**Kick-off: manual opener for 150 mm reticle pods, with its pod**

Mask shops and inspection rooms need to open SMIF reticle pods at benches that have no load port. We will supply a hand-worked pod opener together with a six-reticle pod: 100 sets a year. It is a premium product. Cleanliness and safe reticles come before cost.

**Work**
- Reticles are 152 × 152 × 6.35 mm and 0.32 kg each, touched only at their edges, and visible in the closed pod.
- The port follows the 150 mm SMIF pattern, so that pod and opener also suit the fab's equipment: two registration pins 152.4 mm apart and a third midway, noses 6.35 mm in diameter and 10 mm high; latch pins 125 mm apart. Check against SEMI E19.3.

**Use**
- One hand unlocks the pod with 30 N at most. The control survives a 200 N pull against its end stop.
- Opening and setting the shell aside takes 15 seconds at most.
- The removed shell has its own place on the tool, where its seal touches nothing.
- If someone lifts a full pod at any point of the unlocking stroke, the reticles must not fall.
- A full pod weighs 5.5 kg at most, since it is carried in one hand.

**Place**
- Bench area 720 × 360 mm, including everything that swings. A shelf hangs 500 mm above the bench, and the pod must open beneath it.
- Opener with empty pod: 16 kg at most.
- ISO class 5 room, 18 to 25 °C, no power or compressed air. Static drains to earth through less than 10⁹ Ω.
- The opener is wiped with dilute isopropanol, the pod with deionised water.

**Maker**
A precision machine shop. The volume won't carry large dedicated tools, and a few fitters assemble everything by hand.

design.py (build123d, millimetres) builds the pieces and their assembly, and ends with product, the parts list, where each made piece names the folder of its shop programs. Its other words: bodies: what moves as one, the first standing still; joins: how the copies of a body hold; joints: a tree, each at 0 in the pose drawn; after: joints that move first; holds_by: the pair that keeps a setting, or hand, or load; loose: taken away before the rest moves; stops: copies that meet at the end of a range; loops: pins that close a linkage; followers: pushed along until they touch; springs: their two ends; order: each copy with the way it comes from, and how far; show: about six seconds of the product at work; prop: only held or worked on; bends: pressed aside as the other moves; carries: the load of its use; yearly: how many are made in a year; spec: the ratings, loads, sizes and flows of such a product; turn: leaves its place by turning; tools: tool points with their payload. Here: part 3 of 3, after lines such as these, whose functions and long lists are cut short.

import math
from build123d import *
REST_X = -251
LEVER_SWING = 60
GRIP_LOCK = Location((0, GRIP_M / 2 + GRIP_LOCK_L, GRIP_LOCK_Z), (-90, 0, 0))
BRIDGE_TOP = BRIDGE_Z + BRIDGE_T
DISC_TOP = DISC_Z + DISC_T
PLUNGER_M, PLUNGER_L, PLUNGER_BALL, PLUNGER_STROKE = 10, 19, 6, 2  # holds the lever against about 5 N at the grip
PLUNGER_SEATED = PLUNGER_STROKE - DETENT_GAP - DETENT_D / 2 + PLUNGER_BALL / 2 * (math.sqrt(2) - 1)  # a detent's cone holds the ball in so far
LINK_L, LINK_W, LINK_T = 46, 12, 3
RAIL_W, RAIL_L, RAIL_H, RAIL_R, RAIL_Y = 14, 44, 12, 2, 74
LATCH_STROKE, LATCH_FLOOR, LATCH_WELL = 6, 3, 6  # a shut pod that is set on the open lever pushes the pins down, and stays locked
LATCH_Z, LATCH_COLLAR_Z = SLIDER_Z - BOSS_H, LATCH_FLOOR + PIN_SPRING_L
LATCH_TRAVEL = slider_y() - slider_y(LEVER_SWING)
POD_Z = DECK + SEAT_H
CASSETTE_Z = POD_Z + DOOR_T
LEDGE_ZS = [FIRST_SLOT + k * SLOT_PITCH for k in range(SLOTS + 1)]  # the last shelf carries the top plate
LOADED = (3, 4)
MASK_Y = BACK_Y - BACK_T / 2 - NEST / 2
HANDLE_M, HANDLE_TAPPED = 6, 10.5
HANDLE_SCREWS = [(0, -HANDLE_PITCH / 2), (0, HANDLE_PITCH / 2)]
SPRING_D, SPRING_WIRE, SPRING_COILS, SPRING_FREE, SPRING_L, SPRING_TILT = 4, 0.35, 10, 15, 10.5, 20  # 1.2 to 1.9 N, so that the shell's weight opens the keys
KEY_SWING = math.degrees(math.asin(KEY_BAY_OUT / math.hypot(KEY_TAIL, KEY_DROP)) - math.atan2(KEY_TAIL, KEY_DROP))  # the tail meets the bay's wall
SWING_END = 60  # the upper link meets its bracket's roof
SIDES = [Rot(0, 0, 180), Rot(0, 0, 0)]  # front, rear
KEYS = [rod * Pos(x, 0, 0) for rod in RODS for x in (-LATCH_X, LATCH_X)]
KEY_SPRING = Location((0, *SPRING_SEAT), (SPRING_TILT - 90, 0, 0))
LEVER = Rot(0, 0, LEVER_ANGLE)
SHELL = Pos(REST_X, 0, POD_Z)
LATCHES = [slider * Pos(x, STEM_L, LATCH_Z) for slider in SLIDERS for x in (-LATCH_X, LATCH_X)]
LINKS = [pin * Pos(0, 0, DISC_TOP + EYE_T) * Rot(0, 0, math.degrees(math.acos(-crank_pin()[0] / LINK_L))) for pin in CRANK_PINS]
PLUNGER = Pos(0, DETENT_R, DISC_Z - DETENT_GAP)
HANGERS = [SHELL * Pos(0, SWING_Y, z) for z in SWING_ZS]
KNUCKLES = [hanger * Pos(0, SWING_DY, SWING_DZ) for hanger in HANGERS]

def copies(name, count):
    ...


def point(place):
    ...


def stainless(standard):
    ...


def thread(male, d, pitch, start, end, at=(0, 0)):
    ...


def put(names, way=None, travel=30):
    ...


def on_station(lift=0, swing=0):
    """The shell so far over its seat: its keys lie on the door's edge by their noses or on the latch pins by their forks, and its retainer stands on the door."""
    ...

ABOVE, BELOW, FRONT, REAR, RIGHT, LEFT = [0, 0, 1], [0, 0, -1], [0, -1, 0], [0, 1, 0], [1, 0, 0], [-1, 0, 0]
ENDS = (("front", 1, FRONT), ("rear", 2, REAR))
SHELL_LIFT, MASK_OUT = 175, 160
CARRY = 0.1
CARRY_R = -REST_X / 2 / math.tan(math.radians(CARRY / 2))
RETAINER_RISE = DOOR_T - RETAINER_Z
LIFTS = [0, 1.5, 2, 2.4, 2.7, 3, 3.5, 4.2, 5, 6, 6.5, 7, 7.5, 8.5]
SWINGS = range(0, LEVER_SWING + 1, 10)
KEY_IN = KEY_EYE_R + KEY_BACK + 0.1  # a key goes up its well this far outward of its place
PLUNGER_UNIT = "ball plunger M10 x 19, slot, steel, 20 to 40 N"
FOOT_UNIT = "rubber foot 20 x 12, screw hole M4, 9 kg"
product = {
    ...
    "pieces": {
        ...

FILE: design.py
        "Handle": {"bought": "bridge handle, two M6 inserts 112 apart, black polyamide", "material": "PA6-GF30", "finish": "black plastic", "grams": 50,
                   "threads": [thread(False, HANDLE_M, 1, 0, HANDLE_TAPPED, at) for at in HANDLE_SCREWS]},
        "Pivot bush": {"bought": "flanged composite bush 35 x 39 x 16, flange 47", "material": "mild steel strip with sintered bronze and PTFE lining", "finish": "tin-plated steel", "grams": 36},
        "Link bush": {"bought": "flanged plain bush 4 x 5.5 x 4, flange 9.5, plastic", "material": "filled pa6 with solid lubricant", "finish": "dark grey plastic", "grams": 0.12},
        "Plunger body": {"bought": PLUNGER_UNIT, "material": "mild steel", "finish": "blackened steel", "grams": 8.89, "threads": [thread(True, PLUNGER_M, 1.5, -PLUNGER_L, 0)]},
        "Plunger ball": {"bought": PLUNGER_UNIT, "material": "hardened steel", "finish": "hardened steel", "grams": 0.883},
        "Foot": {"bought": FOOT_UNIT, "material": "rubber", "finish": "black rubber", "grams": 3.36},
        "Foot washer": {"bought": FOOT_UNIT, "material": "zinc steel", "finish": "zinc steel", "grams": 0.58},
        # The plunger and the screws of bridge, arm, spindle and keepers are set with thread lock; those of grip and rods have a polyamide patch
        "Foot screw": stainless("ISO7380 M4x16"),
        "Cover screw": stainless("ISO10642 M3x10"),
        "Earth stud": stainless("ROD M4x25"),
        "Earth nut": stainless("ISO4032 M4"),
        "Earth washer": stainless("ISO7089 M4"),
        "Earth thumb nut": stainless("DIN466 M4"),
        "Side guide screw": stainless("ISO4762 M3x12"),
        "End guide screw": stainless("ISO7380 M3x20"),
        "Rest screw": stainless("ISO4762 M3x12"),
        "Toothed washer": {**stainless("serrated lock washer DIN 6798 A, 3.2 x 6 x 0.4"), "grams": 0.06},
        "Pin clip": stainless("DIN6799 3.2"),
        "Guard screw": stainless("ISO10642 M2.5x8"),
        "Holder screw": stainless("ISO4762 M3x12"),
        "Bridge screw": stainless("ISO4762 M5x20"),
        "Bridge dowel": stainless("ISO2338 4x10"),
        "Stop pin": stainless("ISO2338 10x20"),
        "Crank pin": stainless("ISO2338 4x10"),
        "Slider pin": stainless("grooved pin 4 x 10, half-length grooves, ISO 8745"),
        "Arm screw": stainless("ISO10642 M4x16"),
        "Grip screw": stainless("ISO10642 M6x16"),
        "Grip set screw": stainless("ISO4026 M3x6"),
        "Keeper screw": stainless("ISO4762 M3x8"),
        "Door dowel": stainless("ISO2338 4x10"),
        "Door screw": stainless("ISO4762 M3x16"),
        "Door washer": {"bought": "NYLON M3"},  # seals the screw's hole
        "Door plate screw": stainless("ISO10642 M3x10"),
        "Cassette dowel": stainless("ISO2338 2x8"),
        "Cassette screw": stainless("ISO10642 M2.5x10"),
        "Post screw": stainless("ISO10642 M3x12"),
        "Top screw": stainless("ISO10642 M3x20"),
        "Bracket screw": stainless("ISO10642 M3x16"),
        "Stand screw": stainless("ISO10642 M3x10"),
        "Retainer pin": stainless("ISO2338 4x50"),
        "Handle washer": {"bought": "NYLON M6"},  # seals the screw's hole
        "Handle screw": stainless("ISO7380 M6x16"),
        "Rod screw": stainless("ISO7380 M3x8"),
    },
    "bodies": {
        "base": ["Base-1"],
        # The thrust ring floats on the journal
        "lever": ["Crank-1", "Detent track-1", "Arm-1", "Thrust ring-1", "Grip spindle-1", "Grip screw-1", "Grip-1", "Grip set screw-1", *copies("Arm screw", 2), *copies("Crank pin", 2)],
        **{f"{end} link": [f"Link-{n}", f"Link bush-{2 * n - 1}", f"Link bush-{2 * n}"] for end, n, _ in ENDS},
        **{f"{end} slider": [f"Slider-{n}", f"Slider pin-{n}"] for end, n, _ in ENDS},
        **{f"latch pin {n}": [f"Latch pin-{n}", f"Pin clip-{n}"] for n in range(1, 5)},
        "detent": ["Plunger ball-1"],
        "door": ["Door-1", "Door plate-1", "Cassette left-1", "Cassette right-1", "Cassette back-1", "Cassette top-1", *copies("Filter", 2), *copies("Door washer", 6),
                 *copies("Door dowel", 4), *copies("Door screw", 6), *copies("Door plate screw", 5), *copies("Cassette dowel", 2), *copies("Cassette screw", 6)],
        "lower reticle": ["Reticle-1"],
        "upper reticle": ["Reticle-2"],
        # The key rods are captive in their lugs but free to turn
        "shell": ["Shell frame-1", "Gasket-1", "Shell top-1", "Handle-1", "Retainer bracket-1", *copies("Post", 4), *copies("Post screw", 4), *copies("Pane", 4), *copies("Top screw", 4),
                  *copies("Handle washer", 2), *copies("Handle screw", 2), *copies("Key rod", 2), *copies("Rod screw", 4), *copies("Bracket screw", 2),
                  "Retainer stand-1", *copies("Stand screw", 2), *copies("Guide rib", 2), *copies("Key guard", 4), *copies("Guard screw", 8)],
        **{f"key {n}": [f"Key-{n}"] for n in range(1, 5)},
        "lower retainer link": ["Retainer link-1", "Retainer pin-1", "Retainer pin-3"],
        "upper retainer link": ["Retainer link-2", "Retainer pin-2", "Retainer pin-4"],
        "retainer": ["Retainer-1", *copies("Cushion", 2)],
    },
    "joins": [
        *[[pin, "Base-1", "press"] for pin in copies("Registration pin", 3) + copies("Bridge dowel", 2)],
        *[[pin, "Bridge-1", "press"] for pin in copies("Stop pin", 2) + ["Pivot bush-1"]],
        *[[pin, "Crank-1", "press"] for pin in copies("Crank pin", 2)],
        *[[f"Link bush-{k + 1}", f"Link-{k // 2 + 1}", "press"] for k in range(4)],
        ["Detent track-1", "Crank-1", "glue"],  # the ball only presses it into its pocket
        *[[f"Slider pin-{n}", f"Slider-{n}", "press"] for n in (1, 2)],
        ["Gasket-1", "Shell frame-1", "press"],
        *[[strip, "Retainer-1", "press"] for strip in copies("Cushion", 2)],
        *[[disc, "Door-1", "glue"] for disc in copies("Filter", 2)],
        # Panes and the posts' ends are bonded airtight with a solvent-free, low-outgassing epoxy, and the shell is baked out
        *[[part, "Shell frame-1", "glue"] for part in copies("Pane", 4) + copies("Post", 4)],
        *[[part, "Shell top-1", "glue"] for part in copies("Post", 4)],
        *[[f"Pane-{k + 1}", other, "glue"] for k in range(4) for other in ("Shell top-1", f"Post-{k + 1}", f"Post-{(k + 1) % 4 + 1}")],
        *[[f"Guide rib-{n}", other, "glue"] for n in (1, 2) for other in ("Shell frame-1", f"Pane-{2 * n}")],
        *[[f"Retainer pin-{k + 1}", f"Retainer link-{k % 2 + 1}", "press"] for k in range(4)],
    ],
    "joints": [
        {"name": "lever", "type": "hinge", "on": "base", "moves": "lever", "at": [0, 0, BRIDGE_TOP], "axis": ABOVE, "range": [0, LEVER_SWING], "holds_by": ["Plunger ball-1", "Detent track-1"]},
        *[{"name": f"{end} link", "type": "hinge", "on": "lever", "moves": f"{end} link", "at": point(LINKS[n - 1]), "axis": ABOVE} for end, n, _ in ENDS],
        *[{"name": f"{end} slider", "type": "slide", "on": "base", "moves": f"{end} slider", "at": point(SIDES[n - 1] * Pos(0, RAIL_Y, DISC_TOP)), "axis": way} for end, n, way in ENDS],
        *[{"name": f"latch pin {k + 1}", "type": "slide", "on": f"{ENDS[k // 2][0]} slider", "moves": f"latch pin {k + 1}", "at": point(place), "axis": BELOW, "range": [0, LATCH_STROKE]}
          for k, place in enumerate(LATCHES)],
        {"name": "detent", "type": "slide", "on": "base", "moves": "detent", "at": point(PLUNGER), "axis": BELOW, "range": [round(end - PLUNGER_SEATED, 2) for end in (0, PLUNGER_STROKE)]},
        {"name": "door", "type": "slide", "on": "base", "moves": "door", "at": [0, 0, POD_Z], "axis": ABOVE, "range": [0, 40], "loose": True},
        *[{"name": name, "type": "slide", "on": "door", "moves": name, "at": [0, MASK_Y, CASSETTE_Z + LEDGE_ZS[k]], "axis": FRONT, "range": [0, MASK_OUT], "loose": True}
          for name, k in zip(("lower reticle", "upper reticle"), LOADED)],
        {"name": "shell", "type": "turn-slide", "on": "base", "moves": "shell", "at": [REST_X / 2, CARRY_R, POD_Z], "axis": ABOVE,
         "range": {"slide": [0, SHELL_LIFT], "turn": [0, CARRY]}, "after": {"shell.slide": SHELL_LIFT}, "loose": True},
        *[{"name": f"key {k + 1}", "type": "hinge", "on": "shell", "moves": f"key {k + 1}", "at": point(SHELL * place), "axis": LEFT if k < 2 else RIGHT, "range": [0, round(KEY_SWING, 1)]}
          for k, place in enumerate(KEYS)],
        {"name": "retainer", "type": "hinge", "on": "shell", "moves": "lower retainer link", "at": point(HANGERS[0]), "axis": RIGHT, "range": [0, SWING_END], "holds_by": "load"},
        {"name": "retainer knuckle", "type": "hinge", "on": "lower retainer link", "moves": "retainer", "at": point(KNUCKLES[0]), "axis": RIGHT},
        {"name": "upper retainer link", "type": "hinge", "on": "shell", "moves": "upper retainer link", "at": point(HANGERS[1]), "axis": RIGHT},
    ],
    "loops": [
        *[{"between": [f"{end} link", f"{end} slider"], "at": point(LINKS[n - 1] * Pos(LINK_L, 0, 0)), "axis": ABOVE} for end, n, _ in ENDS],
        {"between": ["upper retainer link", "retainer"], "at": point(KNUCKLES[1]), "axis": RIGHT},
    ],
    "stops": [
        *[{"joint": "lever", "at": at, "between": ["Crank-1", pin]} for at in (0, LEVER_SWING) for pin in copies("Stop pin", 2)],
        *[{"joint": f"key {n}", "at": at, "between": [f"Key-{n}", "Shell frame-1"]} for n in range(1, 5) for at in (0, round(KEY_SWING, 1))],
        *[{"joint": f"latch pin {k + 1}", "at": at, "between": [f"{name}-{k + 1}", f"Slider-{k // 2 + 1}"]} for k in range(4) for at, name in ((0, "Pin clip"), (LATCH_STROKE, "Latch pin"))],
        {"joint": "retainer", "at": 0, "between": ["Retainer-1", "Retainer stand-1"]},
        {"joint": "retainer", "at": SWING_END, "between": ["Retainer link-2", "Retainer bracket-1"]},
    ],
    "followers": [{"joint": "detent", "between": ["Plunger ball-1", "Detent track-1"], "toward": -1}],
    "bends": [["Gasket-1", "Door-1"], *[[strip, mask] for strip in copies("Cushion", 2) for mask in copies("Reticle", 2)]],
    "springs": [
        *[{"copy": f"Key spring-{k + 1}", "from": [f"key {k + 1}", point(SHELL * place * KEY_SPRING)], "to": ["shell", point(SHELL * place * KEY_SPRING * Pos(0, 0, SPRING_L))]}
          for k, place in enumerate(KEYS)],
        *[{"copy": f"Pin spring-{k + 1}", "from": [f"{ENDS[k // 2][0]} slider", point(place * Pos(0, 0, LATCH_FLOOR))], "to": [f"latch pin {k + 1}", point(place * Pos(0, 0, LATCH_COLLAR_Z))]}
          for k, place in enumerate(LATCHES)],
    ],
    "tools": [{"on": "Registration pin-3", "at": [0, 0, POD_Z], "payload_kg": 4.5}],
    "carries": [{"on": ["Door-1"], "newtons": 45}],
    "order": [
        put("Base-1"),
        put(copies("Registration pin", 3), ABOVE),
        put(copies("Bridge dowel", 2), BELOW),
        put("Shell rest-1", ABOVE),
        put(copies("Toothed washer", 4), BELOW, 60),
        put(copies("Rest screw", 4), BELOW, 60),
        # The links go onto the crank's pins on the bench. Their outer eyes lie beyond the bridge, so that the sliders are coupled in plain view.
        *[{"group": f"{end} link", "steps": [put(f"Link-{n}"), put([f"Link bush-{2 * n - 1}", f"Link bush-{2 * n}"], BELOW)]} for end, n, _ in ENDS],
        {"group": "crank", "steps": [put("Crank-1"), put("Detent track-1", BELOW), put(copies("Crank pin", 2), ABOVE), put("@front link", ABOVE), put("@rear link", ABOVE)]},
        put("@crank", BELOW, 60),
        {"group": "bridge", "steps": [put("Bridge-1"), put("Pivot bush-1", ABOVE), put(copies("Stop pin", 2), ABOVE)]},
        put("@bridge", BELOW, 50),
        put(copies("Bridge screw", 4), BELOW, 40),
        *[step for end, n, _ in ENDS for step in (
            {"group": f"{end} slider", "steps": [
                put(f"Slider-{n}"), put(f"Slider pin-{n}", BELOW),
                *[put([f"{name}-{2 * n - 1}", f"{name}-{2 * n}"], way) for name, way in (("Pin spring", ABOVE), ("Latch pin", ABOVE), ("Pin clip", (RIGHT, LEFT)[n - 1]))]]},
            put(f"@{end} slider", BELOW, 60))],
        put(copies("Keeper", 4), BELOW),
        put(copies("Keeper screw", 8), BELOW, 40),
        put(["Plunger body-1", "Plunger ball-1"], BELOW),
        put("Bottom cover-1", BELOW),
        put(copies("Cover screw", 8), BELOW),
        *[put([f"Foot-{n}", f"Foot washer-{n}"], BELOW) for n in range(1, 7)],
        put(copies("Foot screw", 6), BELOW),
        put("Thrust ring-1", BELOW),
        put("Arm-1", BELOW),
        put(copies("Arm screw", 2), BELOW),
        put("Grip spindle-1", ABOVE, 50),
        put("Grip screw-1", BELOW),
        put("Grip-1", ABOVE, 50),
        put("Grip set screw-1", list(Plane(LEVER * GRIP_LOCK).z_dir)),
        *[put(name, REAR, 50) for name in ("Earth stud-1", "Earth nut-1", "Earth washer-1", "Earth washer-2", "Earth thumb nut-1")],
        put(copies("Side guide", 2) + copies("End guide", 2) + ["Pick holder-1"], ABOVE),
        put(copies("Side guide screw", 4) + copies("End guide screw", 4) + copies("Holder screw", 2), ABOVE, 50),
        {"group": "door", "steps": [
            put("Door-1"), put(copies("Door dowel", 4), ABOVE),
            put(["Cassette left-1", "Cassette right-1", "Cassette back-1"], ABOVE), put(copies("Door washer", 6), BELOW), put(copies("Door screw", 6), BELOW),
            put(copies("Filter", 2), BELOW), put("Door plate-1", BELOW), put(copies("Door plate screw", 5), BELOW),
            put(copies("Cassette dowel", 2), ABOVE), put("Cassette top-1", ABOVE), put(copies("Cassette screw", 6), ABOVE)]},
        put("@door", ABOVE, 80),
        put(copies("Reticle", 2), FRONT, 260),
        {"group": "retainer", "steps": [
            put("Retainer-1"), put(copies("Cushion", 2), REAR), put(copies("Retainer link", 2), FRONT), put(["Retainer pin-3", "Retainer pin-4"], RIGHT, 60),
            put(["Retainer stand-1", "Retainer bracket-1"], FRONT), put(["Retainer pin-1", "Retainer pin-2"], RIGHT, 60)]},
        {"group": "top", "steps": [put("Shell top-1"), put("Handle-1", ABOVE), put(copies("Handle washer", 2), BELOW), put(copies("Handle screw", 2), BELOW)]},
        {"group": "shell", "steps": [
            put("Shell frame-1"),
            *[{"put": [f"Key-{2 * n - 1}", f"Key-{2 * n}"], "path": [[0, way[1] * KEY_IN, 0], [0, 0, -40]]} for _, n, way in ENDS],
            put(copies("Key rod", 2), RIGHT, 200),
            put(["Rod screw-1", "Rod screw-4"], RIGHT, 60), put(["Rod screw-2", "Rod screw-3"], LEFT, 60),
            put(copies("Key spring", 4), ABOVE),  # squeezed in tweezers through the slots behind the keys' eyes, and let go into their seats
            put(copies("Key guard", 4), BELOW), put(copies("Guard screw", 8), BELOW),
            put(copies("Post", 4), ABOVE), put(copies("Post screw", 4), BELOW, 40),
            put(copies("Pane", 4), ABOVE, 150), put(copies("Guide rib", 2), ABOVE, 150), put("@retainer", ABOVE, 170), put(copies("Stand screw", 2), BELOW, 40),
            put("@top", ABOVE), put(copies("Top screw", 4) + copies("Bracket screw", 2), ABOVE, 70), put("Gasket-1", BELOW)]},
        put("@shell", ABOVE, SHELL_LIFT),
    ],
    "show": [
        {"move": {"shell.slide": SHELL_LIFT}, "seconds": 0.5},  # the shell goes onto the door
        {"move": {"shell.turn": CARRY}, "seconds": 0.5},
        {"move": on_station(RETAINER_RISE), "seconds": 0.5},
        *[{"move": on_station(lift), "seconds": 0.05, "steady": True} for lift in LIFTS[::-1]],
        *[{"move": on_station(0, swing), "seconds": 0.14, "steady": True} for swing in (*SWINGS[1:], *SWINGS[::-1])],  # lock, unlock
        *[{"move": on_station(lift), "seconds": 0.05, "steady": True} for lift in (*LIFTS[1:], RETAINER_RISE)],
        {"move": {"shell.slide": SHELL_LIFT}, "seconds": 0.5},  # and back to its rest
        {"move": {"shell.turn": 0}, "seconds": 0.5},
        {"move": {"shell.slide": 0}, "seconds": 0.5},
        {"move": {"upper reticle": 55}, "seconds": 0.4},
        {"move": {"upper reticle": 0}, "seconds": 0.4},
    ],
    "spec": {
        "grams": 13800,
        "size": [630, 316, None],
        "range_c": [18, 25],
        "mates": [["Reticle-1", "mask 152"], ["Cassette right-1", "mask nest 152", [0, MASK_Y, CASSETTE_Z + LEDGE_ZS[LOADED[1]]], ABOVE]],
        "work": [{"drive": "lever", "by": "hand", "out": f"{end} slider", "travel": round(LATCH_TRAVEL, 1), "newtons": 25} for end, _, _ in ENDS],
        "loads": [{"joint": "lever", "newtons": 200}, {"on": "Handle-1", "newtons": 45, "way": ABOVE}],
    },
}
